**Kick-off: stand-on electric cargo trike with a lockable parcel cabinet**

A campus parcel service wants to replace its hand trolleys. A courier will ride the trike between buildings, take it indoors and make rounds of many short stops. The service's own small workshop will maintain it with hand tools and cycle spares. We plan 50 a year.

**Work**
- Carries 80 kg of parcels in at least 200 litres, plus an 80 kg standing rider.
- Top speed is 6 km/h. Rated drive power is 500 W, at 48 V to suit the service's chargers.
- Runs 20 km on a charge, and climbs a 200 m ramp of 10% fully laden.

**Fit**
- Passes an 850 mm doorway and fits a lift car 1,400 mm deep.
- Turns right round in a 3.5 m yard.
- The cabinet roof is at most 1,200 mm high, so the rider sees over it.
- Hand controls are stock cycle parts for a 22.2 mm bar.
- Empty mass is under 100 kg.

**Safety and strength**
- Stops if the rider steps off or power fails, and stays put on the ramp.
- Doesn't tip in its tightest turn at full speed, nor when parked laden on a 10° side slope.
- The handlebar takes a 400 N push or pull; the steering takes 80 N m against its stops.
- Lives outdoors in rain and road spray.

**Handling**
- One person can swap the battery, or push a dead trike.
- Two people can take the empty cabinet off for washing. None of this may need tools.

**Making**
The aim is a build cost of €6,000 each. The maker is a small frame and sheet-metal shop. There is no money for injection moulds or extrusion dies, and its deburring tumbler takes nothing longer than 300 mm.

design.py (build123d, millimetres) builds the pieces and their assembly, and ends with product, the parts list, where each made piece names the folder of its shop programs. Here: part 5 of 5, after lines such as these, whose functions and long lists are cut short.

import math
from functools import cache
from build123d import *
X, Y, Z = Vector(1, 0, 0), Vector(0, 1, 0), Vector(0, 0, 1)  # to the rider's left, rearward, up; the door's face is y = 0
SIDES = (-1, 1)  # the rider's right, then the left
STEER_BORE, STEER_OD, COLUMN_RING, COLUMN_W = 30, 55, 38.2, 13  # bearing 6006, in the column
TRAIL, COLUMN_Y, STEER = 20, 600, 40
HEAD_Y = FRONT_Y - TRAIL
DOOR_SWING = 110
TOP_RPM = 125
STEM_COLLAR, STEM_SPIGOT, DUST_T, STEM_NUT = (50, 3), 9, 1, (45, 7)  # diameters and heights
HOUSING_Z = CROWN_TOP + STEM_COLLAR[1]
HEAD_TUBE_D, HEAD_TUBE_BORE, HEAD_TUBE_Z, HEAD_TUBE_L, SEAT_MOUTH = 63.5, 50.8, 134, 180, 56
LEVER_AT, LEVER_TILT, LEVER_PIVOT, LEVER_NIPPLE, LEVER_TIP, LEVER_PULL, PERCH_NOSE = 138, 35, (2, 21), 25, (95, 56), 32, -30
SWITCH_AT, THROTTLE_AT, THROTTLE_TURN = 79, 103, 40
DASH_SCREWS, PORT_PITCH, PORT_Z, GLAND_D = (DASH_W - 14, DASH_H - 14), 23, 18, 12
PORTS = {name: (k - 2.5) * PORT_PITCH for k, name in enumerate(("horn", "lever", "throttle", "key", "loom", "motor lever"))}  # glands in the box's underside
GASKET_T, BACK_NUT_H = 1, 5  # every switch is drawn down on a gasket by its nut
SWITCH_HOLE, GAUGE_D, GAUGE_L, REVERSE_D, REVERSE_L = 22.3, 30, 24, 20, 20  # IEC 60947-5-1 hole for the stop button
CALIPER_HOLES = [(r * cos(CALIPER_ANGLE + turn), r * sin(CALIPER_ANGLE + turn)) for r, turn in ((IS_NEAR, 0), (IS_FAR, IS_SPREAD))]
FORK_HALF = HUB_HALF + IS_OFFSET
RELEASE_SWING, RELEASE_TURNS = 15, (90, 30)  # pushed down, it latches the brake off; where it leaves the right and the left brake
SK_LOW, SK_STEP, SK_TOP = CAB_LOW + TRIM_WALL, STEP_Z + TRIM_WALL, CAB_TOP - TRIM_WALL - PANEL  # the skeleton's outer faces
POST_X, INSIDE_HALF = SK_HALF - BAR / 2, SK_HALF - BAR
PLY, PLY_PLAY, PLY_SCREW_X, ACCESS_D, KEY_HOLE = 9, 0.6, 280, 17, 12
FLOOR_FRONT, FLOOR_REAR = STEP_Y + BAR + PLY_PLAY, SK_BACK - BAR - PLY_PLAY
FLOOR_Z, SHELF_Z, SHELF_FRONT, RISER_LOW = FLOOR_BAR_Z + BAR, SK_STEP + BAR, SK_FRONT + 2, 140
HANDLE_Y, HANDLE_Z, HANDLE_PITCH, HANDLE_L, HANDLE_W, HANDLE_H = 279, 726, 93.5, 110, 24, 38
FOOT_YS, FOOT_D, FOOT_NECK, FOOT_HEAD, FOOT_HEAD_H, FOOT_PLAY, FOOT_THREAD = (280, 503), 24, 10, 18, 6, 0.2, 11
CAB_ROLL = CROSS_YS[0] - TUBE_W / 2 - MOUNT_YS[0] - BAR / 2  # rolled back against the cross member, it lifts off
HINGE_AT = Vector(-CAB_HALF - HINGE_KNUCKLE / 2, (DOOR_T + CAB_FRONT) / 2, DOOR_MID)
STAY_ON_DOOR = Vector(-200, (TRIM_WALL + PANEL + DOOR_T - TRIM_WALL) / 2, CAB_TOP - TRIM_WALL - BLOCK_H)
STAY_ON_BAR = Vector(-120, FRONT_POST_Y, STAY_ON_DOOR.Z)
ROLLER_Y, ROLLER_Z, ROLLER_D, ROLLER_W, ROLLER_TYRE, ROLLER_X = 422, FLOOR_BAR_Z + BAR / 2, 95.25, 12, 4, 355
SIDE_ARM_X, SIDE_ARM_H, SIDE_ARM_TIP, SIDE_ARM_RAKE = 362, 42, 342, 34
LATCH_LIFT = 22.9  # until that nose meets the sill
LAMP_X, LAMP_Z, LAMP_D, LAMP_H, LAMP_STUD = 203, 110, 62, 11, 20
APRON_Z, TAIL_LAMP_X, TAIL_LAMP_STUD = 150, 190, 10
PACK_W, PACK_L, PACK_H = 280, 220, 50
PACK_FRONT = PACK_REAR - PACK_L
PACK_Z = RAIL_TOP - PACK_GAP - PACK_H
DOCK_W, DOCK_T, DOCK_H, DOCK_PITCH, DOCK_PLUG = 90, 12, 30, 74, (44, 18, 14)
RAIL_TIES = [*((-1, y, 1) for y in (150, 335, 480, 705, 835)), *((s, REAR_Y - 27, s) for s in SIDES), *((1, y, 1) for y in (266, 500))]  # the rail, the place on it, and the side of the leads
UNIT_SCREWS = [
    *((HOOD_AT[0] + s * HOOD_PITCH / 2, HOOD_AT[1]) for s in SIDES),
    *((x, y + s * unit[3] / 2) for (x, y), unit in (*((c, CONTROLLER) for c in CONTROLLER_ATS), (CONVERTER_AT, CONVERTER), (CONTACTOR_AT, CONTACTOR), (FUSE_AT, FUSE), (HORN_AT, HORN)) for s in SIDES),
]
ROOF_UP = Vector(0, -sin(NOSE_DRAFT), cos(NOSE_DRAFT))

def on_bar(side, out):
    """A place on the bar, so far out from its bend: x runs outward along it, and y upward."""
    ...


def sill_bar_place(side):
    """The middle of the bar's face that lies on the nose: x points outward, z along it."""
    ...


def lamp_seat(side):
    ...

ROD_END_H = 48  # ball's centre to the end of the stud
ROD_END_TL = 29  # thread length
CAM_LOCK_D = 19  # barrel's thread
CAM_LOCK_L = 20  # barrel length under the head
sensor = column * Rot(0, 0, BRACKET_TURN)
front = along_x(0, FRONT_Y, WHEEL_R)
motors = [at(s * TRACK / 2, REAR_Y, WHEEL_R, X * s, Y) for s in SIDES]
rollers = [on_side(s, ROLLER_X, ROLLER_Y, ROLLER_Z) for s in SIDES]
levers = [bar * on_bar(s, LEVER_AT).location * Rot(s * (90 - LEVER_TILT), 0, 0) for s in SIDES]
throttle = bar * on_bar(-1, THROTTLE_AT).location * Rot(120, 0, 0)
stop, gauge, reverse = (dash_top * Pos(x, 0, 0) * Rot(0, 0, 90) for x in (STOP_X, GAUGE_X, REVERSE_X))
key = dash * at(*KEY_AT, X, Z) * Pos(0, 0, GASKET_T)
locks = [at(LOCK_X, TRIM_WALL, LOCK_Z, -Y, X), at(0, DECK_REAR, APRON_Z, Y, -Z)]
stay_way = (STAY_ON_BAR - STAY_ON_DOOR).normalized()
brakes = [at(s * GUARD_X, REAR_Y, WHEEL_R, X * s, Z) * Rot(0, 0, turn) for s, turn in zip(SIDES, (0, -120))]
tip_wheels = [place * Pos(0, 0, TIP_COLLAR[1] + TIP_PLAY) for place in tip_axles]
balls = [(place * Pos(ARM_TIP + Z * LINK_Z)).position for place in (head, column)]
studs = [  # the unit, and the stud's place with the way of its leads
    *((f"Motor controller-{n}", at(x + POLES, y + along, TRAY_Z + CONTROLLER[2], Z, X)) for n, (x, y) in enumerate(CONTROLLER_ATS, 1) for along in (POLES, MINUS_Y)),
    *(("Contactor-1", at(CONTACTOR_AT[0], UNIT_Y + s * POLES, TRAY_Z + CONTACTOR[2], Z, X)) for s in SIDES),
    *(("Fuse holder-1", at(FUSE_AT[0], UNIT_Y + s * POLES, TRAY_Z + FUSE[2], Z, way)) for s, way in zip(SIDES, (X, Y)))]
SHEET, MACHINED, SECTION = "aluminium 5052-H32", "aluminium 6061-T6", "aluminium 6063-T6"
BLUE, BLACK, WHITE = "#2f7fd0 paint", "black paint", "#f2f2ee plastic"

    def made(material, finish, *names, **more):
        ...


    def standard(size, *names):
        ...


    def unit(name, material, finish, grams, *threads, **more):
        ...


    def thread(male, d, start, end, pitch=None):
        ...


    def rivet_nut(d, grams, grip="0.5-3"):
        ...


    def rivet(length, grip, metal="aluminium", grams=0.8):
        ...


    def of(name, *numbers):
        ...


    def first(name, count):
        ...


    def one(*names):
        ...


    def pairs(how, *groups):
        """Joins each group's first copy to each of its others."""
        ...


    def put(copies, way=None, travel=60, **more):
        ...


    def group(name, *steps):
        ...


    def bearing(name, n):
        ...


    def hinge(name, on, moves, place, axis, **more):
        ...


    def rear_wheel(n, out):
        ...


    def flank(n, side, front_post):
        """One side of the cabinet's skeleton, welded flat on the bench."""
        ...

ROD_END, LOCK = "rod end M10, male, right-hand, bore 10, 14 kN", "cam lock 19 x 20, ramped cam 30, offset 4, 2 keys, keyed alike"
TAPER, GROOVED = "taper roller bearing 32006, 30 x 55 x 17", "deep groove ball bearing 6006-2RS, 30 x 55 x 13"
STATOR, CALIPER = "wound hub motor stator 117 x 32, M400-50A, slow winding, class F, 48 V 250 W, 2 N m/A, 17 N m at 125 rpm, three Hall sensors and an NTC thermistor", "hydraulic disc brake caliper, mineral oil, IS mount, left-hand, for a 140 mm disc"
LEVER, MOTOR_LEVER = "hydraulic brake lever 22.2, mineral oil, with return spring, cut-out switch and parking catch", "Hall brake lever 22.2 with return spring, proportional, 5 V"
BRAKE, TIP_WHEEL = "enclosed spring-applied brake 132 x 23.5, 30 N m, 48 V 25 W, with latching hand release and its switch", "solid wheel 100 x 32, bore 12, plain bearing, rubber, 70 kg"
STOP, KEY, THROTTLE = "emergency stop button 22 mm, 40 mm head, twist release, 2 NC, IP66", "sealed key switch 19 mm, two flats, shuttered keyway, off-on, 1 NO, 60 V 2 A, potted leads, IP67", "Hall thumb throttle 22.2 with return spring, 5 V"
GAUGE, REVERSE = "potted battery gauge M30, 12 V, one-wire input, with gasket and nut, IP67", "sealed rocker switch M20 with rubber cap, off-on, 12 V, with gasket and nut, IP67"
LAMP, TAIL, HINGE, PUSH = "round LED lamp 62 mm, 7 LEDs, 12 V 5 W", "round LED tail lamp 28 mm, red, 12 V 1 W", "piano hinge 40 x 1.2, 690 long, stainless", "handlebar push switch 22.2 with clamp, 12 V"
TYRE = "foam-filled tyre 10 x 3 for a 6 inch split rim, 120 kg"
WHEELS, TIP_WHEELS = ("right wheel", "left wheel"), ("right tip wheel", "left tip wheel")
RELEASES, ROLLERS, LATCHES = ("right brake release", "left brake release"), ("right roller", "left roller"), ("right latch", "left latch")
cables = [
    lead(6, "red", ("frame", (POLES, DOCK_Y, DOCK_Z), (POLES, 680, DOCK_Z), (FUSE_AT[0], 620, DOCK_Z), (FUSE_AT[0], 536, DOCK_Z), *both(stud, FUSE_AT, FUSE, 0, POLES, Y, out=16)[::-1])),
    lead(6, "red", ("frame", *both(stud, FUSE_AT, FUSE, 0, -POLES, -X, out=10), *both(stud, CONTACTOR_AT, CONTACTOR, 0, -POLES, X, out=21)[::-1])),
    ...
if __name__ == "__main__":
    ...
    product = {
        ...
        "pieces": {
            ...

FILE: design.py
            **made("stainless steel 304", "stainless steel", "Roller sleeve", "Door stay", "Cabinet foot"),
            **made(MACHINED, "aluminium", "Head housing", "Front hub", "Rim half", "Drag link", "Post", "Bar stem", "Stem cap", "Handlebar", "Sill", "Sill bar", "Sill cap", "Side arm", "Arm lug", "Roller", "Axle plug", "Stay block", "Guard strip", "Sensor bracket"),
            **made(MACHINED, "black anodised aluminium", "Post clamp", "Hub shell", "Hub cover", "Rim ring"),
            **made(SHEET, "aluminium", "Deck", "Battery cradle", "Belly tray", "Dash lid"),
            **made(SECTION, "aluminium", "Hinge post", "Lock post", "Rear post", "Step post", "Top rail", "Handle rail", "Step rail", "Foot rail", "Lintel", "Rear bar", "Shelf bar", "Mount bar", "Axle bar", "Striker"),
            **made(SECTION, "aluminium", "Cross trim", "Top trim", "Front trim", "Rear trim", "Right step trim", "Left step trim", "Right notch trim", "Left notch trim", "Right foot trim", "Left foot trim", "Door rail", "Hinge stile", "Lock stile"),
            **made(SHEET, BLUE, "Side panel", "Rear panel", "Roof", "Door panel"),
            **made("plywood", "plywood", "Floor", "Shelf", "Riser"),
            **made("ASA", WHITE, "Nose", "Mudguard"),
            **made("ASA", "black plastic", "Dash box", "Board hood"),
            **made("rubber EPDM", "black rubber", "Roller tyre", "Lead comb"),
            **made("FR4", "green", "Interlock board"),
            **standard("BEARING 6005", "Motor bearing inner", "Motor bearing outer"),
            **standard("BEARING 6202", "Hub bearing inner", "Hub bearing outer"),
            **standard("ISO4035 M20x1.5", "Steerer nut", "Motor nut"), **standard("ISO4035 M10", "Jam nut"),
            **standard("ISO7040 M12", "Front axle nut"), **standard("ISO4032 M8", "Catch nut"), **standard("ISO7040 M6", "Deck nut", "Sill nut"),
            **standard("ISO7089 M20", "Steerer washer", "Motor washer"), **standard("ISO7089 M12", "Front axle washer"), **standard("ISO7089 M10", "Link washer"), **standard("NYLON M6", "Stay washer"), **standard("DIN137 M6", "Wave washer"),
            **standard("ISO7089 M8", "Arm washer"), **standard("DIN137 M12", "Arm wave washer"),
            **standard("ISO4762 M8x16", "Housing screw"), **standard("ISO4762 M6x25", "Clamp screw"), **standard("ISO4762 M6x16", "Rim screw"), **standard("ISO4762 M6x12", "Caliper screw"),
            **standard("ISO4762 M5x25", "Stem screw", "Brake screw"), **standard("ISO4762 M4x12", "Cover screw", "Ring screw"),
            **standard("ISO4017 M10x25", "Link bolt"), **standard("ISO4017 M8x45", "Roller bolt"),
            **standard("ISO7380 M6x50", "Deck bolt"), **standard("ISO7380 M6x45", "Lug bolt"), **standard("ISO7380 M6x40", "Sill bolt"),
            **standard("ISO7380 M6x20", "Guard bolt"), **standard("ISO7380 M6x16", "Cradle screw", "Tray screw", "Nose screw", "Mount screw"), **standard("ISO7380 M6x12", "Handle screw", "Tip screw"),
            **standard("ISO7380 M5x10", "Disc screw"), **standard("ISO7380 M5x12", "Dash screw", "Bracket screw"), **standard("ISO7380 M4x16", "Sill cap screw"), **standard("ISO7380 M4x12", "Sill bar screw", "Flank screw"),
            **standard("ISO7380 M4x10", "Dock screw"), **standard("ISO7380 M4x8", "Unit screw", "Sensor screw"), **standard("ISO7380 M3x6", "Board screw"),
            **standard("TAPPING 4.2x16", "Floor screw", "Shelf screw"), **standard("TAPPING 2.9x9.5", "Lid screw", "Strip screw"), **standard("CLINCH M4", "Clinch nut"), **standard("GLAND M12", "Gland"), **standard("STANDOFF M3x8", "Standoff"),
            **{name: unit("large or penny washer ISO7093 M6, 18 x 1.6, zinc steel", "zinc steel", "zinc steel", 2.8) for name in ("Tip washer", "Nose washer")},
            "Mount washer": unit("thick washer DIN 7349 M6, 17 x 3, zinc steel", "zinc steel", "zinc steel", 4.6),
            "Tray nut": rivet_nut(6, 4.3), "Cradle nut": rivet_nut(6, 4.3), "Stay nut": rivet_nut(5, 2), "Dash nut": rivet_nut(5, 2.3, "2.5-4.5"),
            "Trim rivet": rivet(8, "3 to 5"), "Corner rivet": rivet(8, "3 to 5"), "Foot rivet": rivet(10, "5 to 6.5"),
            "Striker rivet": rivet(8, "3 to 5"), "Post rivet": rivet(10, "5 to 6.5", "stainless steel", 1.6), "Door rivet": rivet(6, "1 to 3", "stainless steel", 1.3),
            "Stay pin": unit("shoulder screw 6 x 7, M5, hardened steel, zinc plated", "hardened steel", "zinc steel", 5.3, thread(True, 5, 0, -9.5)),
            "Catch pin": unit("shoulder screw 10 x 10, M8, hardened steel, zinc plated", "hardened steel", "zinc steel", 21, thread(True, 8, 0, -13)),
            "Lug pin": unit("slotted spring pin ISO 8752 3 x 10, heavy duty", "spring steel", "zinc steel", 0.33),
            "Stator key": unit("parallel key DIN6885 A 8 x 7 x 14, steel C45", "steel C45", "steel", 5.4),
            "Stator circlip": unit("shaft circlip DIN 471 30 x 1.5, groove 28.6 x 1.6", "spring steel", "blackened steel", 3.2, flexible=True),
            "Shaft seal": unit("rotary shaft seal 25 x 40 x 7, type A, nbr", "rubber", "black rubber", 12),
            "Lead seal": unit("rubber sealing bush for a 7 mm cable in a 10 mm bore, 10 long", "rubber", "black rubber", 0.6),
            "Grommet": unit("nylon snap-in grommet for a 20 mm hole, bore 17, 3 mm panel", "PA6", "black plastic", 1.4, flexible=True),
            "Roller bush": unit("wrapped composite bush 20 x 23 x 12", "steel with PTFE lining", "zinc steel", 9),
            "Rod end": unit(ROD_END, "zinc steel", "zinc steel", 37, thread(True, 10, -ROD_END_H, ROD_END_TL - ROD_END_H)),
            "Rod end ball": unit(ROD_END, "bearing steel", "chrome", 17),
            "Head bearing inner": unit(TAPER, "bearing steel 100Cr6", "ground steel", 114),
            "Head bearing outer": unit(TAPER, "bearing steel 100Cr6", "ground steel", 56),
            "Steering bearing inner": unit(GROOVED, "bearing steel 100Cr6", "ground steel", 40),
            "Steering bearing outer": unit(GROOVED, "bearing steel 100Cr6", "ground steel", 76),
            "Dust seal": unit("sheet steel sealing ring for bearing 32006", "zinc steel", "zinc steel", 9),
            "Stem nut": unit("slotted lock nut KM6, M30x1.5, 45 x 7", "steel", "blackened steel", 43, thread(False, STEER_BORE, 0, STEM_NUT[1])),
            "Tip wheel": unit(TIP_WHEEL, "PA6", "white nylon", 78),
            "Tip bearing": unit(TIP_WHEEL, "PA6", "grey plastic", 9),
            "Tip tread": unit(TIP_WHEEL, "rubber", "black rubber", 115),
            "Spring brake": unit(BRAKE, "steel", "zinc steel", 1600),
            "Release lever": unit(BRAKE, "steel", "red paint", 130),
            "Brake lining": unit(BRAKE, "steel with friction lining", "dark grey paint", 110),
            "Front tyre": unit(TYRE, "rubber", "black rubber", 1500),
            "Rear tyre": unit(TYRE + ", grey", "rubber", "#b9b7b0 rubber", 1500),
            "Stator": unit(STATOR, "electrical steel", "steel", 1420),
            "Winding": unit(STATOR, "copper", "copper", 550),
            "Hall board": unit(STATOR, "FR4", "green plastic", 4),
            "Winding thermistor": unit(STATOR, "epoxy", "black plastic", 0.1),
            "Magnet ring": unit("hub motor rotor ring 134 x 36, bore 118, with 20 magnets N42SH, 3 thick", "steel", "nickel", 850),
            "Brake disc": unit("brake disc 140 x 2, six bolts on 44", "stainless steel 420", "stainless steel", 135),
            "Caliper": unit(CALIPER, "aluminium", BLACK, 190, *[thread(False, 6, (*hole, FORK_HALF), (*hole, FORK_HALF - 6)) for hole in CALIPER_HOLES]),
            "Lever perch": unit(LEVER, "aluminium", BLACK, 85),
            "Brake lever": unit(LEVER, "aluminium", "aluminium", 32),
            "Motor lever perch": unit(MOTOR_LEVER, "aluminium", BLACK, 55),
            "Motor lever": unit(MOTOR_LEVER, "aluminium", "aluminium", 32),
            "Throttle body": unit(THROTTLE, "PA6", "black plastic", 30),
            "Throttle paddle": unit(THROTTLE, "PA6", "black plastic", 8),
            "Bar plug": unit("rubber bar end plug for tube 22 x 2, light grey", "rubber", "#c8c8c8 rubber", 2.5),
            "Horn bracket": unit(PUSH, "stainless steel", "stainless steel", 25),
            "Horn switch": unit(PUSH, "PA6", "black plastic", 18),
            "Stop button body": unit(STOP, "PA6", "yellow plastic", 14, thread(True, 22, -13, -0.5, 1.5)),
            "Stop button head": unit(STOP, "PA6", "red plastic", 14),
            "Stop button nut": unit(STOP, "PA6", "grey plastic", 4, thread(False, 22, -8, -2, 1.5)),
            "Stop button contacts": unit(STOP, "PA6", "grey plastic", 28),
            "Key switch body": unit(KEY, "zinc", "chrome", 26, thread(True, CAM_LOCK_D, 0, -CAM_LOCK_L, 1)),
            "Key switch barrel": unit(KEY, "zinc", "chrome", 24),
            "Key switch nut": unit(KEY, "zinc steel", "zinc steel", 3.2, thread(False, CAM_LOCK_D, -2, -5, 1)),
            "Battery gauge": unit(GAUGE, "PC", "black plastic", 22, thread(True, GAUGE_D, 0, -GAUGE_L)),
            "Gauge nut": unit(GAUGE, "PA6", "black plastic", 2, thread(False, GAUGE_D, 0, BACK_NUT_H)),
            "Reverse switch": unit(REVERSE, "PA6", "black plastic", 7, thread(True, REVERSE_D, 0, -REVERSE_L)),
            "Reverse switch nut": unit(REVERSE, "PA6", "black plastic", 1.4, thread(False, REVERSE_D, 0, BACK_NUT_H)),
            **{f"{name} gasket": unit(sold_as, "rubber", "black rubber", 0.3) for name, sold_as in (("Stop button", STOP), ("Key switch", KEY), ("Gauge", GAUGE), ("Reverse switch", REVERSE))},
            "Terminal strip": unit("gel-filled spring terminal strip, 14 ways, 250 V 6 A", "PA6 V0", "grey plastic", 40),
            "Gland nut": unit("hex lock nut M12x1.5, 15 across flats, 3 high", "brass", "nickel", 2.1, thread(False, GLAND_D, 0, 3, 1.5)),
            **{name: unit("black UV-stabilised nylon tie, 4.8 wide", "PA6", "black plastic", 1.5, flexible=True) for name in ("Cable tie", "Rail tie")},
            "Lamp body": unit(LAMP, "aluminium", BLACK, 45, thread(True, LAMP_STUD, 0, -14)),
            "Lamp reflector": unit(LAMP, "PC", "chrome", 16),
            "Lamp lens": unit(LAMP, "PC", "clear", 8),
            "Lamp nut": unit("hex lock nut M20x1.5, 24 across flats, 3 high", "brass", "nickel", 5.3, thread(False, LAMP_STUD, 0, 3)),
            "Tail lamp": unit(TAIL, "PC", "red plastic", 12, thread(True, TAIL_LAMP_STUD, 0, -14, 1)),
            "Tail lamp nut": unit("hex lock nut M10x1, 14 across flats, 3 high", "brass", "nickel", 2.3, thread(False, TAIL_LAMP_STUD, 0, 3, 1)),
            "Fixed leaf": unit(HINGE, "stainless steel", "stainless steel", 200),
            "Door leaf": unit(HINGE, "stainless steel", "stainless steel", 160),
            "Lock barrel": unit(LOCK, "zinc", "chrome", 21, thread(True, CAM_LOCK_D, 0, -CAM_LOCK_L, 1)),
            "Lock plug": unit(LOCK, "zinc", "zinc steel", 26),
            "Lock nut": unit(LOCK, "zinc steel", "zinc steel", 3.2, thread(False, CAM_LOCK_D, -2, -5, 1)),
            "Handle": unit("bridge handle 110, M6 inserts 93.5 apart", "PA6-GF30", "black plastic", 50, *[thread(False, 6, (s * HANDLE_PITCH / 2, 0, 0), (s * HANDLE_PITCH / 2, 0, 12)) for s in SIDES]),
            "Door seal": unit("self-adhesive soft EPDM foam strip 10 x 4.5, semi-closed cell, 4 kPa", "foam", "black rubber", 16),
            "Battery": unit("slide-in lithium-ion pack 48 V 20 Ah, 40 A, with protection board and thermistor", "aluminium", "dark grey paint", 5600),
            "Dock": unit("floating blind-mate battery dock 60 V 50 A, sealed when mated", "PA6-GF30 V0", "black plastic", 70, *[thread(False, 4, (s * DOCK_PITCH / 2, 0, 0), (s * DOCK_PITCH / 2, 0, 10)) for s in SIDES]),
            "Battery pad": unit("self-adhesive felt strip 10 x 2, 200 long", "felt", "black felt", 1.2),
            "Rider mat": unit("two-channel switch mat 160 x 250, 2 NO, 24 V 1 A", "rubber", "black rubber", 330),
            "Motor controller": unit("sealed brushless motor controller 48 V, 15 A a phase, with a stored speed limit, regenerative braking, serial port, enable, inhibit and motor thermistor inputs and 1 A brake output", "aluminium", "aluminium", 380),
            "Converter": unit("sealed DC converter 48 V to 12 V 5 A, fused", "aluminium", "aluminium", 120),
            "Contactor": unit("sealed DC contactor 60 V 50 A, coil 12 V 4 W, with a pre-charge relay that the coil's lead switches", "PA6-GF30 V0", "black plastic", 130),
            "Fuse holder": unit("sealed bolt-down fuse holder with 58 V 40 A fuse and a 2 A fused tap", "PA6-GF30 V0", "black plastic", 45),
            "Terminal boot": unit("push-on insulating cap for an 8 mm stud terminal", "rubber", "black rubber", 1.2),
            "Steering sensor": unit("potted Hall angle sensor 28 mm, 5 V, analogue output, for a gap of 1 to 4 mm", "PA6-GF30", "black plastic", 12),
            "Sensor magnet": unit("diametrically magnetised disc magnet 14 x 4", "neodymium", "nickel", 4.6),
            "Horn": unit("electronic horn 12 V 3 W", "ABS", "black plastic", 45),
        },
        "bodies": {
            "frame": one("Rail"),
            "fork": [*one("Fork crown", "Fork arm", "Fork stem", "Head spacer", "Stem nut", "Front axle", "Hub spacer", "Caliper", "Rod end ball", "Link washer", "Link bolt"),
                     *(c for name in ("Fork leg", "Head bearing inner", "Dust seal", "Hub bearing inner", "Wheel spacer", "Front axle washer", "Front axle nut", "Caliper screw") for c in first(name, 2))],
            "front wheel": [*one("Front hub", "Front tyre", "Brake disc"), *first("Rim half", 2), *first("Hub bearing outer", 2), *first("Rim screw", 6), *first("Disc screw", 6)],
            "column": [*one("Steerer", "Steerer spacer", "Steerer ring", "Column arm", "Steerer washer", "Steerer nut", "Post", "Bar stem", "Handlebar", "Stem cap", "Throttle body", "Horn bracket", "Horn switch", "Dash box", "Dash lid"),
                       *one("Stop button body", "Stop button nut", "Stop button contacts", "Key switch body", "Key switch nut", "Battery gauge", "Reverse switch", "Lever perch", "Motor lever perch", "Sensor magnet"),
                       *one("Stop button gasket", "Key switch gasket", "Gauge gasket", "Gauge nut", "Reverse switch gasket", "Reverse switch nut"),
                       *first("Steering bearing inner", 2), "Rod end ball-2", "Link washer-2", "Link bolt-2", *first("Post clamp", 2), *first("Clamp screw", 4), *first("Stem screw", 4),
                       *first("Bar plug", 2), *first("Dash nut", 2), *first("Dash screw", 2), *first("Lid screw", 4), "Terminal strip-1", *first("Strip screw", 2), *first("Gland", len(PORTS)), *first("Gland nut", len(PORTS)), *first("Cable tie", 2)],
            "drag link": ["Drag link-1", *first("Rod end", 2), *first("Jam nut", 2)],
            **{wheel: [*(f"{name}-{n}" for name in ("Hub shell", "Hub cover", "Magnet ring", "Rear tyre", "Rim ring", "Shaft seal", "Brake lining")), *of("Motor bearing outer", 2 * n - 1, 2 * n),
                       *(c for name in ("Cover screw", "Ring screw") for c in of(name, *range(8 * n - 7, 8 * n + 1)))] for n, wheel in enumerate(WHEELS, 1)},
            **{wheel: [f"Tip wheel-{n}", f"Tip tread-{n}", f"Tip bearing-{n}"] for n, wheel in enumerate(TIP_WHEELS, 1)},
            **{name: [f"Release lever-{n}"] for n, name in enumerate(RELEASES, 1)},
            "motor brake lever": one("Motor lever"), "brake lever": one("Brake lever"), "throttle": one("Throttle paddle"), "stop button": one("Stop button head"), "key": one("Key switch barrel"),
            "door": [*one("Door panel", "Hinge stile", "Lock stile", "Door leaf", "Lock barrel", "Lock nut", "Stay block", "Stay pin", "Wave washer"), *of("Stay washer", 1, 3), *first("Door rail", 2), *first("Door rivet", 3)],
            "door stay": one("Door stay"), "door lock": ["Lock plug-1"], "battery lock": ["Lock plug-2"], "battery": one("Battery"),
            "cabinet": [*one("Hinge post", "Lock post", "Lintel", "Axle bar", "Floor", "Shelf", "Riser", "Rear panel", "Roof", "Door seal", "Striker", "Fixed leaf", "Stay nut"),
                        *(f"{hand} {kind} trim-1" for hand in ("Right", "Left") for kind in ("step", "notch", "foot")), "Stay pin-2", "Wave washer-2", *of("Stay washer", 2, 4),
                        *(c for name in ("Rear post", "Step post", "Top rail", "Handle rail", "Step rail", "Foot rail", "Rear bar", "Shelf bar", "Mount bar", "Axle plug", "Side panel", "Top trim", "Front trim", "Rear trim",
                                         "Corner rivet", "Striker rivet", "Handle", "Roller sleeve", "Arm wave washer", "Arm washer", "Roller bolt") for c in first(name, 2)),
                        *(c for name in ("Floor screw", "Shelf screw", "Cross trim", "Foot rivet", "Post rivet", "Handle screw") for c in first(name, 4)), *first("Trim rivet", 14)],
            **{roller: [f"Roller-{n}", f"Roller tyre-{n}", f"Roller bush-{n}"] for n, roller in enumerate(ROLLERS, 1)},
            **{latch: [f"Side arm-{n}"] for n, latch in enumerate(LATCHES, 1)},
        },
        # Every screw and nut without a nylon insert is set with medium-strength threadlocker, which is kept off the plastics.
        "joins": [
            # MIG fillets on frame and fork
            *pairs("weld", *[[f"Rail-{n}", *first("Cross member", 3), "Head member-1", *of("Outrigger", 3 * n - 2, 3 * n - 1, 3 * n), *first("Hoop", 2), f"Skid-{n}"] for n in (1, 2)],
                   *[[f"Hoop-{n}", "Head plate-1", *first("Nose bearer", 2)] for n in (1, 2)], one("Head plate", "Stop pin"), *[[f"Skid-{n}", f"Tip axle-{n}"] for n in (1, 2)],
                   *[[f"Dropout-{n}", *of("Cross member", 2, 3)] for n in (1, 2)], *[[f"Gusset-{n}", "Head member-1", "Head tube-1"] for n in (1, 2)],
                   ["Fork crown-1", "Fork stem-1", *first("Fork leg", 2)], ["Fork leg-2", "Fork arm-1"]),
            # TIG on the cabinet's skeleton, dressed flush where the panels lie
            *pairs("weld", *[g for n, post in ((1, "Hinge post-1"), (2, "Lock post-1")) for g in (
                [post, f"Top rail-{n}", f"Handle rail-{n}", f"Step rail-{n}", "Lintel-1", "Shelf bar-1"], [f"Rear post-{n}", f"Top rail-{n}", f"Handle rail-{n}", f"Foot rail-{n}", *first("Rear bar", 2)],
                [f"Step post-{n}", f"Step rail-{n}", f"Foot rail-{n}", "Shelf bar-2"], [f"Foot rail-{n}", "Axle bar-1", *first("Mount bar", 2)])]),
            # polyurethane adhesive on panels, trims, door, mats, comb, guard strips and roller tyres; epoxy on stay block, axle plugs and magnets; seal and pads stick by themselves
            *pairs("glue", ["Side panel-1", "Hinge post-1", "Step post-1", "Rear post-1", "Handle rail-1", "Top trim-1", "Right notch trim-1"], ["Side panel-2", "Lock post-1", "Step post-2", "Rear post-2", "Handle rail-2", "Top trim-2", "Left notch trim-1"],
                   ["Rear panel-1", *first("Rear bar", 2), *of("Cross trim", 2, 4)], ["Roof-1", *first("Top rail", 2), "Cross trim-1"], ["Shelf bar-1", "Cross trim-3"], ["Riser-1", "Mount bar-1", "Shelf bar-2"],
                   ["Door panel-1", "Hinge stile-1", "Lock stile-1", *first("Door rail", 2)], ["Door rail-2", "Stay block-1"], ["Axle bar-1", *first("Axle plug", 2)], ["Door seal-1", *first("Front trim", 2)], ["Deck-1", *first("Rider mat", 2)],
                   one("Board hood", "Lead comb"), one("Steerer", "Sensor magnet"), ["Battery cradle-1", *of("Battery pad", 3, 4)],
                   *[g for n in (1, 2) for g in ([f"Hub shell-{n}", f"Magnet ring-{n}"], [f"Roller-{n}", f"Roller tyre-{n}"], [f"Mudguard-{n}", f"Guard strip-{n}"], [f"Cross member-{n + 1}", f"Battery pad-{n}"])]),
            *pairs("crimp", *[g for n in (1, 2) for g in ([f"Rail-{n}", *of("Tray nut", 3 * n - 2, 3 * n - 1, 3 * n)], [f"Cross member-{n + 1}", *of("Cradle nut", n, n + 2)])],
                   one("Lintel", "Stay nut"), ["Post-1", *first("Dash nut", 2)]),
            # clinch nuts, spring pins, shaft seals and wrapped bushes are oversize as sold, and drawn at their holes' size
            *pairs("press", ["Belly tray-1", *first("Clinch nut", len(UNIT_SCREWS)), *first("Standoff", 4)],
                   ["Head housing-1", *first("Head bearing outer", 2)], ["Head tube-1", *first("Steering bearing outer", 2)], ["Front hub-1", *first("Hub bearing outer", 2)],
                   ["Front tyre-1", *first("Rim half", 2)], ["Handlebar-1", *first("Bar plug", 2)], *[[unit_name, f"Terminal boot-{n}"] for n, (unit_name, _) in enumerate(studs, 1)],
                   *[g for n in (1, 2) for g in ([f"Hub shell-{n}", f"Motor bearing outer-{2 * n - 1}", f"Rear tyre-{n}"], [f"Hub cover-{n}", f"Motor bearing outer-{2 * n}", f"Shaft seal-{n}"],
                                                 [f"Motor axle-{n}", f"Lead seal-{n}"], [f"Roller-{n}", f"Roller bush-{n}"], [f"Lug pin-{n}", f"Arm lug-{n}", f"Sill-{n}"])]),
            *pairs("snap", *[[f"Motor axle-{n}", f"Stator circlip-{n}"] for n in (1, 2)], ["Deck-1", *first("Grommet", 2)]),
            *pairs("clamp", ["Post-1", *first("Post clamp", 2), "Steerer-1", "Bar stem-1"], one("Handlebar", "Stem cap", "Throttle body", "Horn bracket", "Lever perch", "Motor lever perch")),
            *pairs("tie", ["Post-1", *first("Cable tie", 2)], ["Rail-1", *first("Rail tie", 6)], ["Rail-2", *of("Rail tie", 7, 8, 9)]),
        ],
        "joints": [
            *[hinge(wheel, "frame", wheel, m.position, X) for wheel, m in zip(WHEELS, motors)],
            *[hinge(wheel, "frame", wheel, place.position, X) for wheel, place in zip(TIP_WHEELS, tip_wheels)],
            *[hinge(name, "frame", name, place.position, -X, range=[0, RELEASE_SWING], holds_by=[f"Spring brake-{n}", f"Release lever-{n}"]) for n, (name, place) in enumerate(zip(RELEASES, brakes), 1)],
            hinge("steering", "frame", "column", (0, COLUMN_Y, HEAD_TUBE_Z), Z, range=[-STEER, STEER], holds_by="hand"),
            hinge("fork", "frame", "fork", (0, HEAD_Y, HOUSING_Z), Z),
            hinge("drag link", "column", "drag link", balls[1], Z),
            hinge("front wheel", "fork", "front wheel", front.position, X),
            *[hinge(name, "column", name, (place * Pos(*LEVER_PIVOT)).position, -Plane(place).z_dir, range=[0, LEVER_PULL], holds_by="hand")  # spring and parking catch are inside the lever
              for name, place in zip(("motor brake lever", "brake lever"), levers)],
            hinge("throttle", "column", "throttle", throttle.position, Plane(throttle).x_dir, range=[0, THROTTLE_TURN], holds_by="hand"),
            hinge("key", "column", "key", key.position, -X, range=[-90, 0], holds_by=one("Key switch body", "Key switch barrel")),
            {"name": "stop button", "type": "slide", "on": "column", "moves": "stop button", "at": list(stop.position), "axis": list(-Z), "range": [0, 5], "holds_by": one("Stop button body", "Stop button head")},
            {"name": "cabinet", "type": "slide", "on": "frame", "moves": "cabinet", "at": [POST_X, FOOT_YS[0], SK_LOW], "axis": list(Y), "range": [0, CAB_ROLL],
             "after": {latch: LATCH_LIFT for latch in LATCHES}, "lifts_off": True},  # only at the rear end, where the feet's heads stand in the keyholes
            hinge("door lock", "door", "door lock", locks[0].position, -Y, range=[0, 90], holds_by=one("Lock barrel", "Lock plug")),
            hinge("door", "cabinet", "door", HINGE_AT, -Z, range=[0, DOOR_SWING], after={"door lock": 90}, holds_by=["Stay washer-4", "Door stay-1"]),
            hinge("door stay", "door", "door stay", STAY_ON_DOOR, Z),
            hinge("battery lock", "frame", "battery lock", locks[1].position, Y, range=[0, 90], holds_by=["Lock barrel-2", "Lock plug-2"]),
            {"name": "battery", "type": "slide", "on": "frame", "moves": "battery", "at": [0, PACK_FRONT, PACK_Z], "axis": list(Y), "range": [0, PACK_L], "after": {"battery lock": 90}, "comes_out": True},
            *[hinge(name, "cabinet", name, place.position, X) for name, place in zip(ROLLERS, rollers)],
            *[hinge(name, "cabinet", name, (s * SIDE_ARM_X, ROLLER_Y, ROLLER_Z), X, range=[0, LATCH_LIFT], holds_by=[f"Arm wave washer-{n}", f"Side arm-{n}"]) for n, (name, s) in enumerate(zip(LATCHES, SIDES), 1)],
        ],
        "loops": [
            {"between": ["drag link", "fork"], "at": list(balls[0]), "axis": list(Z)},
            {"between": ["door stay", "cabinet"], "type": "slot", "at": list(STAY_ON_BAR), "axis": list(Z), "along": list(stay_way)},
        ],
        "stops": [
            *[{"joint": "steering", "at": s * STEER, "between": one("Fork crown", "Stop pin")} for s in SIDES],
            {"joint": "door", "at": 0, "between": ["Lock stile-1", "Front trim-2"]},  # the foam seal lies between the two
            {"joint": "door", "at": DOOR_SWING, "between": ["Door stay-1", "Stay pin-2"]},
            {"joint": "battery", "at": 0, "between": one("Battery", "Dock")},
            {"joint": "cabinet", "at": 0, "between": one("Foot rail", "Cabinet foot")},
            {"joint": "cabinet", "at": CAB_ROLL, "between": one("Mount bar", "Cross member")},
            *[{"joint": latch, "at": angle, "between": [f"Side arm-{n}", f"{other}-{n}"]} for n, latch in enumerate(LATCHES, 1) for angle, other in ((0, "Catch pin"), (LATCH_LIFT, "Sill"))],
        ],
        "drives": [{"joint": wheel, "by": [f"Stator-{n}", f"Magnet ring-{n}"], "rated": 17, "peak": 30, "speed": TOP_RPM * 6, "brake": True} for n, wheel in enumerate(WHEELS, 1)],
        "rolls": {"along": list(-Y), "wheels": [["front wheel", "Front tyre-1"], ["right wheel", "Rear tyre-1"], ["left wheel", "Rear tyre-2"]]},
        "tools": [{"on": "Floor-1", "at": [0, (FLOOR_FRONT + FLOOR_REAR) / 2, FLOOR_Z + PLY], "payload_kg": 80}],
        "carries": [{"on": one("Floor", "Shelf"), "newtons": 800}, {"on": first("Rider mat", 2), "newtons": 800}],
        "cables": cables,
        "order": [
            put("Rail-1"), put([*first("Cross member", 3), "Head member-1"], Z), put("Rail-2", -Z), put(first("Outrigger", 3), -X), put(of("Outrigger", 4, 5, 6), X),
            put("Dropout-1", -X), put("Dropout-2", X), put(first("Gusset", 2), Z, 160), put("Head tube-1", Z, 200), put(first("Skid", 2), -Z), put("Tip axle-1", X), put("Tip axle-2", -X),
            group("gantry", put("Head plate-1"), put("Stop pin-1", -Z), put(first("Hoop", 2), Z, 220), put(first("Nose bearer", 2), Z)), put("@gantry", Z),
            put([*first("Tray nut", 6), *first("Cradle nut", 4), *first("Battery pad", 2)], -Z),
            *[step for n, s in enumerate(SIDES, 1) for step in (put([f"Tip wheel-{n}", f"Tip tread-{n}", f"Tip bearing-{n}"], X * -s), put(f"Tip washer-{n}", X * -s), put(f"Tip screw-{n}", X * -s))],

            put(bearing("Steering", 1), -Z), put("Steerer spacer-1", Z, 190), put(bearing("Steering", 2), Z), put("Steerer-1", Z, 230), put("Steerer ring-1", -Z), put("Column arm-1", -Z),
            put("Steerer washer-1", -Z), put("Steerer nut-1", -Z), put("Sensor magnet-1", -Z),
            group("sensor", put("Sensor bracket-1"), put("Steering sensor-1", Z), put(first("Sensor screw", 2), Z)), put("@sensor", -Z, 110), put(first("Bracket screw", 2), Plane(sensor).x_dir),
            *[group(f"rod end {n}", put([f"Rod end-{n}", f"Rod end ball-{n}"]), put(f"Jam nut-{n}", way, 40)) for n, way in ((1, Y), (2, -Y))],
            group("link", put("Drag link-1"), put("@rod end 1", -Y), put("@rod end 2", Y)),
            group("front wheel", put("Front hub-1"), put(bearing("Hub", 1), X), put("Hub spacer-1", -X, 100), put(bearing("Hub", 2), -X),
                  put("Rim half-1", -X, 100), put("Front tyre-1", -X, 100), put("Rim half-2", -X, 100), put(first("Rim screw", 6), -X, 80),
                  put("Brake disc-1", X), put(first("Disc screw", 6), X), put("Wheel spacer-1", -X), put("Wheel spacer-2", X)),
            group("head", put("Head housing-1"), put(bearing("Head", 1), -Z), put("Head spacer-1", Z), put(bearing("Head", 2), Z)),
            group("fork", put("Fork crown-1"), put("Fork stem-1", Z), put(first("Fork leg", 2), -Z), put("Fork arm-1", X), put("Dust seal-1", Z, 80), put("@head", Z, 80), put("Dust seal-2", Z), put("Stem nut-1", Z),
                  put("@front wheel", -Z, 260), put("Front axle-1", -X, 180), put("Front axle washer-1", -X), put("Front axle washer-2", X, 130), put("Front axle nut-1", -X), put("Front axle nut-2", X, 130),
                  put("Caliper-1", Y, 110), put(first("Caliper screw", 2), X), put("@link", Z), put("Link washer-1", Z), put("Link bolt-1", Z)),
            put("@fork", -Z, 330), put(first("Housing screw", 4), Z), put("Link washer-2", -Z), put("Link bolt-2", -Z),

            group("cradle", put("Battery cradle-1"), put("Dock-1", Z), put(first("Dock screw", 2), -Y), put("Battery pad-3", X), put("Battery pad-4", -X)),
            put("@cradle", -Z, 80), put(first("Cradle screw", 4), -Z, 80), put("Battery-1", Y, 300),
            group("deck", put("Deck-1"), put(first("Grommet", 2), Z, 20), put(first("Rider mat", 2), Z), put(first("Tail lamp", 2), Y), put(first("Tail lamp nut", 2), -Y, 30), put("Lock barrel-2", Y), put("Lock nut-2", -Y, 40), put("Lock plug-2", -Y)),
            put("@deck", Z, 260), put(first("Deck bolt", 6), Z, 80), put(first("Deck sleeve", 6), -Z), put(first("Deck nut", 6), -Z),
            *rear_wheel(1, -X), *rear_wheel(2, X),

            group("hood", put("Board hood-1"), put("Lead comb-1", -Z)),
            group("tray", put("Belly tray-1"), put([*first("Clinch nut", len(UNIT_SCREWS)), *first("Standoff", 4)], -Z), put("Interlock board-1", Z), put(first("Board screw", 4), Z), put("@hood", Z),
                  put([*first("Motor controller", 2), *one("Converter", "Contactor", "Fuse holder", "Horn")], Z), put(first("Unit screw", len(UNIT_SCREWS)), Z), put(first("Terminal boot", len(studs)), Z)),
            put(first("Rail tie", len(RAIL_TIES)), in_place="tied"), put("@tray", -Z, 80), put(first("Tray screw", 6), -Z),

            group("nose", put("Nose-1"), *[step for n, s in enumerate(SIDES, 1) for step in (
                put([f"Lamp body-{n}", f"Lamp reflector-{n}", f"Lamp lens-{n}"], lamp_seat(s).z_dir), put(f"Lamp nut-{n}", -lamp_seat(s).z_dir, 30))]),
            put("@nose", -Y, 220), put(first("Nose washer", 4), ROOF_UP), put(first("Nose screw", 4), ROOF_UP),
            put("Sill-1", -X, 100), put("Sill-2", X, 100), put(first("Arm lug", 2), Z), put(first("Lug pin", 2), Z, 80), put([*first("Sill bolt", 4), *first("Lug bolt", 2)], Z, 80), put(first("Sill sleeve", 6), -Z), put(first("Sill nut", 6), -Z),
            put("Sill bar-1", -X), put("Sill bar-2", X), put(first("Sill bar screw", 4), -Z), put(first("Sill cap", 2), -Y), put(first("Sill cap screw", 2), -Z),
            *[put(of("Flank screw", 2 * n - 1, 2 * n), -sill_bar_place(s).x_dir, 30) for n, s in enumerate(SIDES, 1)],
            put(first("Cabinet foot", 4), Z), put(first("Mount washer", 4), -Z), put(first("Mount screw", 4), -Z),

            flank(1, -1, "Hinge post-1"), flank(2, 1, "Lock post-1"),
            *[group(f"roller {n}", put(f"Roller-{n}"), put(f"Roller bush-{n}", X * s), put(f"Roller tyre-{n}", X * s), put(f"Roller sleeve-{n}", X * -s)) for n, s in enumerate(SIDES, 1)],
            group("door", put("Door panel-1"), put("Hinge stile-1", -X), put("Lock stile-1", X), put("Door rail-1", -Z), put("Door rail-2", Z), put("Stay block-1", path=[[0, 0, -30], [0, 40, 0]]),
                  put("Lock barrel-1", -Y), put("Lock nut-1", Y), put("Lock plug-1", Y), put(one("Fixed leaf", "Door leaf"), -X), put(first("Door rivet", 3), -X)),

            group("cabinet", put("@flank 1"), put(["Lintel-1", *first("Rear bar", 2), *first("Shelf bar", 2)], X), put("@flank 2", X), put([*first("Mount bar", 2), "Axle bar-1"], X, 720),
                  put("Axle plug-1", -X), put("Axle plug-2", X), put("Stay nut-1", -Z), put("Floor-1", X, 720), put("Riser-1", -Y, 260), put(first("Floor screw", 4), Z), put("Shelf-1", -Y, 260), put(first("Shelf screw", 4), Z),
                  put("Side panel-1", -X), put("Side panel-2", X), put("Rear panel-1", Y), put("Cross trim-1", Z - Y), put("Cross trim-3", -Z - Y), put("Cross trim-4", Y - Z),
                  *[step for n, s, hand in ((1, -1, "Right"), (2, 1, "Left")) for step in (
                      put(f"Front trim-{n}", X * s - Y), put(f"{hand} step trim-1", X * s), put(f"{hand} notch trim-1", X * s), put(f"{hand} foot trim-1", X * s),
                      put(f"Handle-{n}", X * s), put(of("Handle screw", 2 * n - 1, 2 * n), X * -s))],
                  put([*first("Trim rivet", 2), *first("Foot rivet", 2), "Corner rivet-1"], -X), put([*of("Trim rivet", *range(3, 9)), *of("Foot rivet", 3, 4), "Corner rivet-2"], X),
                  put("Striker-1", -X), put(first("Striker rivet", 2), -X), put("Door seal-1", -Y), put("@door", path=[[-20, 0, 0], [0, -60, 0]]), put(first("Post rivet", 4), -X),
                  *[put(copies, path=[[0, 0, -40], [0, 160, 0], [0, 0, 100]]) for copies in (first("Stay washer", 2), "Door stay-1", of("Stay washer", 3, 4), first("Wave washer", 2), first("Stay pin", 2))],
                  put("Roof-1", Y, 560), put("Cross trim-2", Z + Y), put(first("Top trim", 2), Z), put(first("Rear trim", 2), Y, 30), put(of("Trim rivet", *range(9, 15)), Y, 30),
                  *[put(copy, X * s) for n, s in enumerate(SIDES, 1) for copy in (f"@roller {n}", f"Arm wave washer-{n}", f"Side arm-{n}", f"Arm washer-{n}", f"Roller bolt-{n}")]),
            put("@cabinet", path=[[0, CAB_ROLL, 0], [0, 0, 320]]),
            *[step for n, s in enumerate(SIDES, 1) for step in (put(f"Catch pin-{n}", X * s), put(f"Catch nut-{n}", X * -s, 30))],

            group("handlebar", put("Handlebar-1"), put(one("Throttle body", "Throttle paddle"), on_bar(-1, 0).x_dir, 200), put(one("Horn bracket", "Horn switch"), on_bar(1, 0).x_dir, 240),
                  put(one("Motor lever perch", "Motor lever"), on_bar(-1, 0).x_dir, 170), put(one("Lever perch", "Brake lever"), on_bar(1, 0).x_dir, 170),
                  *[put(f"Bar plug-{n}", on_bar(s, 0).x_dir, 30) for n, s in enumerate(SIDES, 1)]),
            group("post", put("Post-1"), put("Post clamp-1", -Z), put("Post clamp-2", Z), put("Bar stem-1", Z, 100), put(first("Dash nut", 2), Y), put("Dash box-1", Y), put(first("Dash screw", 2), Y, 90),
                  put(first("Gland", len(PORTS)), -Z, 30), put(first("Gland nut", len(PORTS)), path=[[0, 0, 12], [0, 80, 0]]),
                  put(one("Stop button body", "Stop button head", "Stop button gasket"), Z), put(one("Battery gauge", "Gauge gasket"), Z), put(one("Reverse switch", "Reverse switch gasket"), Z),
                  *[put(copy, path=[[0, 0, -down], [0, 80, 0]]) for copy, down in (("Stop button nut-1", 15), ("Gauge nut-1", 24), ("Reverse switch nut-1", 20), ("Stop button contacts-1", 4))],
                  put(one("Key switch body", "Key switch barrel", "Key switch gasket"), -X), put("Key switch nut-1", path=[[30, 0, 0], [0, 80, 0]]),
                  put("Terminal strip-1", Y, 90), put(first("Strip screw", 2), Y, 90)),
            put("@post", Z, 780), put(first("Clamp screw", 4), X), put("@handlebar", Z), put("Stem cap-1", Z), put(first("Stem screw", 4), Z),
            put(first("Cable tie", 2), in_place="tied"), put("Dash lid-1", Y), put(first("Lid screw", 4), Y),
        ],
        "show": [
            {"move": {"key": -90}, "seconds": 0.4}, {"light": True, "seconds": 0.3},
            {"move": {"throttle": THROTTLE_TURN, "roll": 500}, "seconds": 0.8},
            {"move": {"steering": 30, "roll": 750}, "seconds": 0.6}, {"move": {"steering": -30, "roll": 1000}, "seconds": 0.8},
            {"move": {"steering": 0, "throttle": 0, "brake lever": 0.75 * LEVER_PULL, "motor brake lever": 0.75 * LEVER_PULL, "roll": 1150}, "seconds": 0.6},
            {"move": {"door lock": 90}, "seconds": 0.4}, {"move": {"door": DOOR_SWING}, "seconds": 1}, {"move": {"door": 0}, "seconds": 0.8}, {"move": {"door lock": 0}, "seconds": 0.3},
            {"move": {latch: LATCH_LIFT for latch in LATCHES}, "seconds": 0.4}, {"move": {"cabinet": CAB_ROLL}, "seconds": 0.3}, {"move": {"cabinet": 0}, "seconds": 0.3}, {"move": {latch: 0 for latch in LATCHES}, "seconds": 0.3},
        ],
        "spec": {
            "grams": 75000,
            "size": [770, 1190, 1290], "volts": 48, "watts": 500,
            "loads": [{"on": "Handlebar-1", "newtons": 400, "way": list(-Y)}, {"joint": "steering", "newton_metres": 80}],
        },
    }
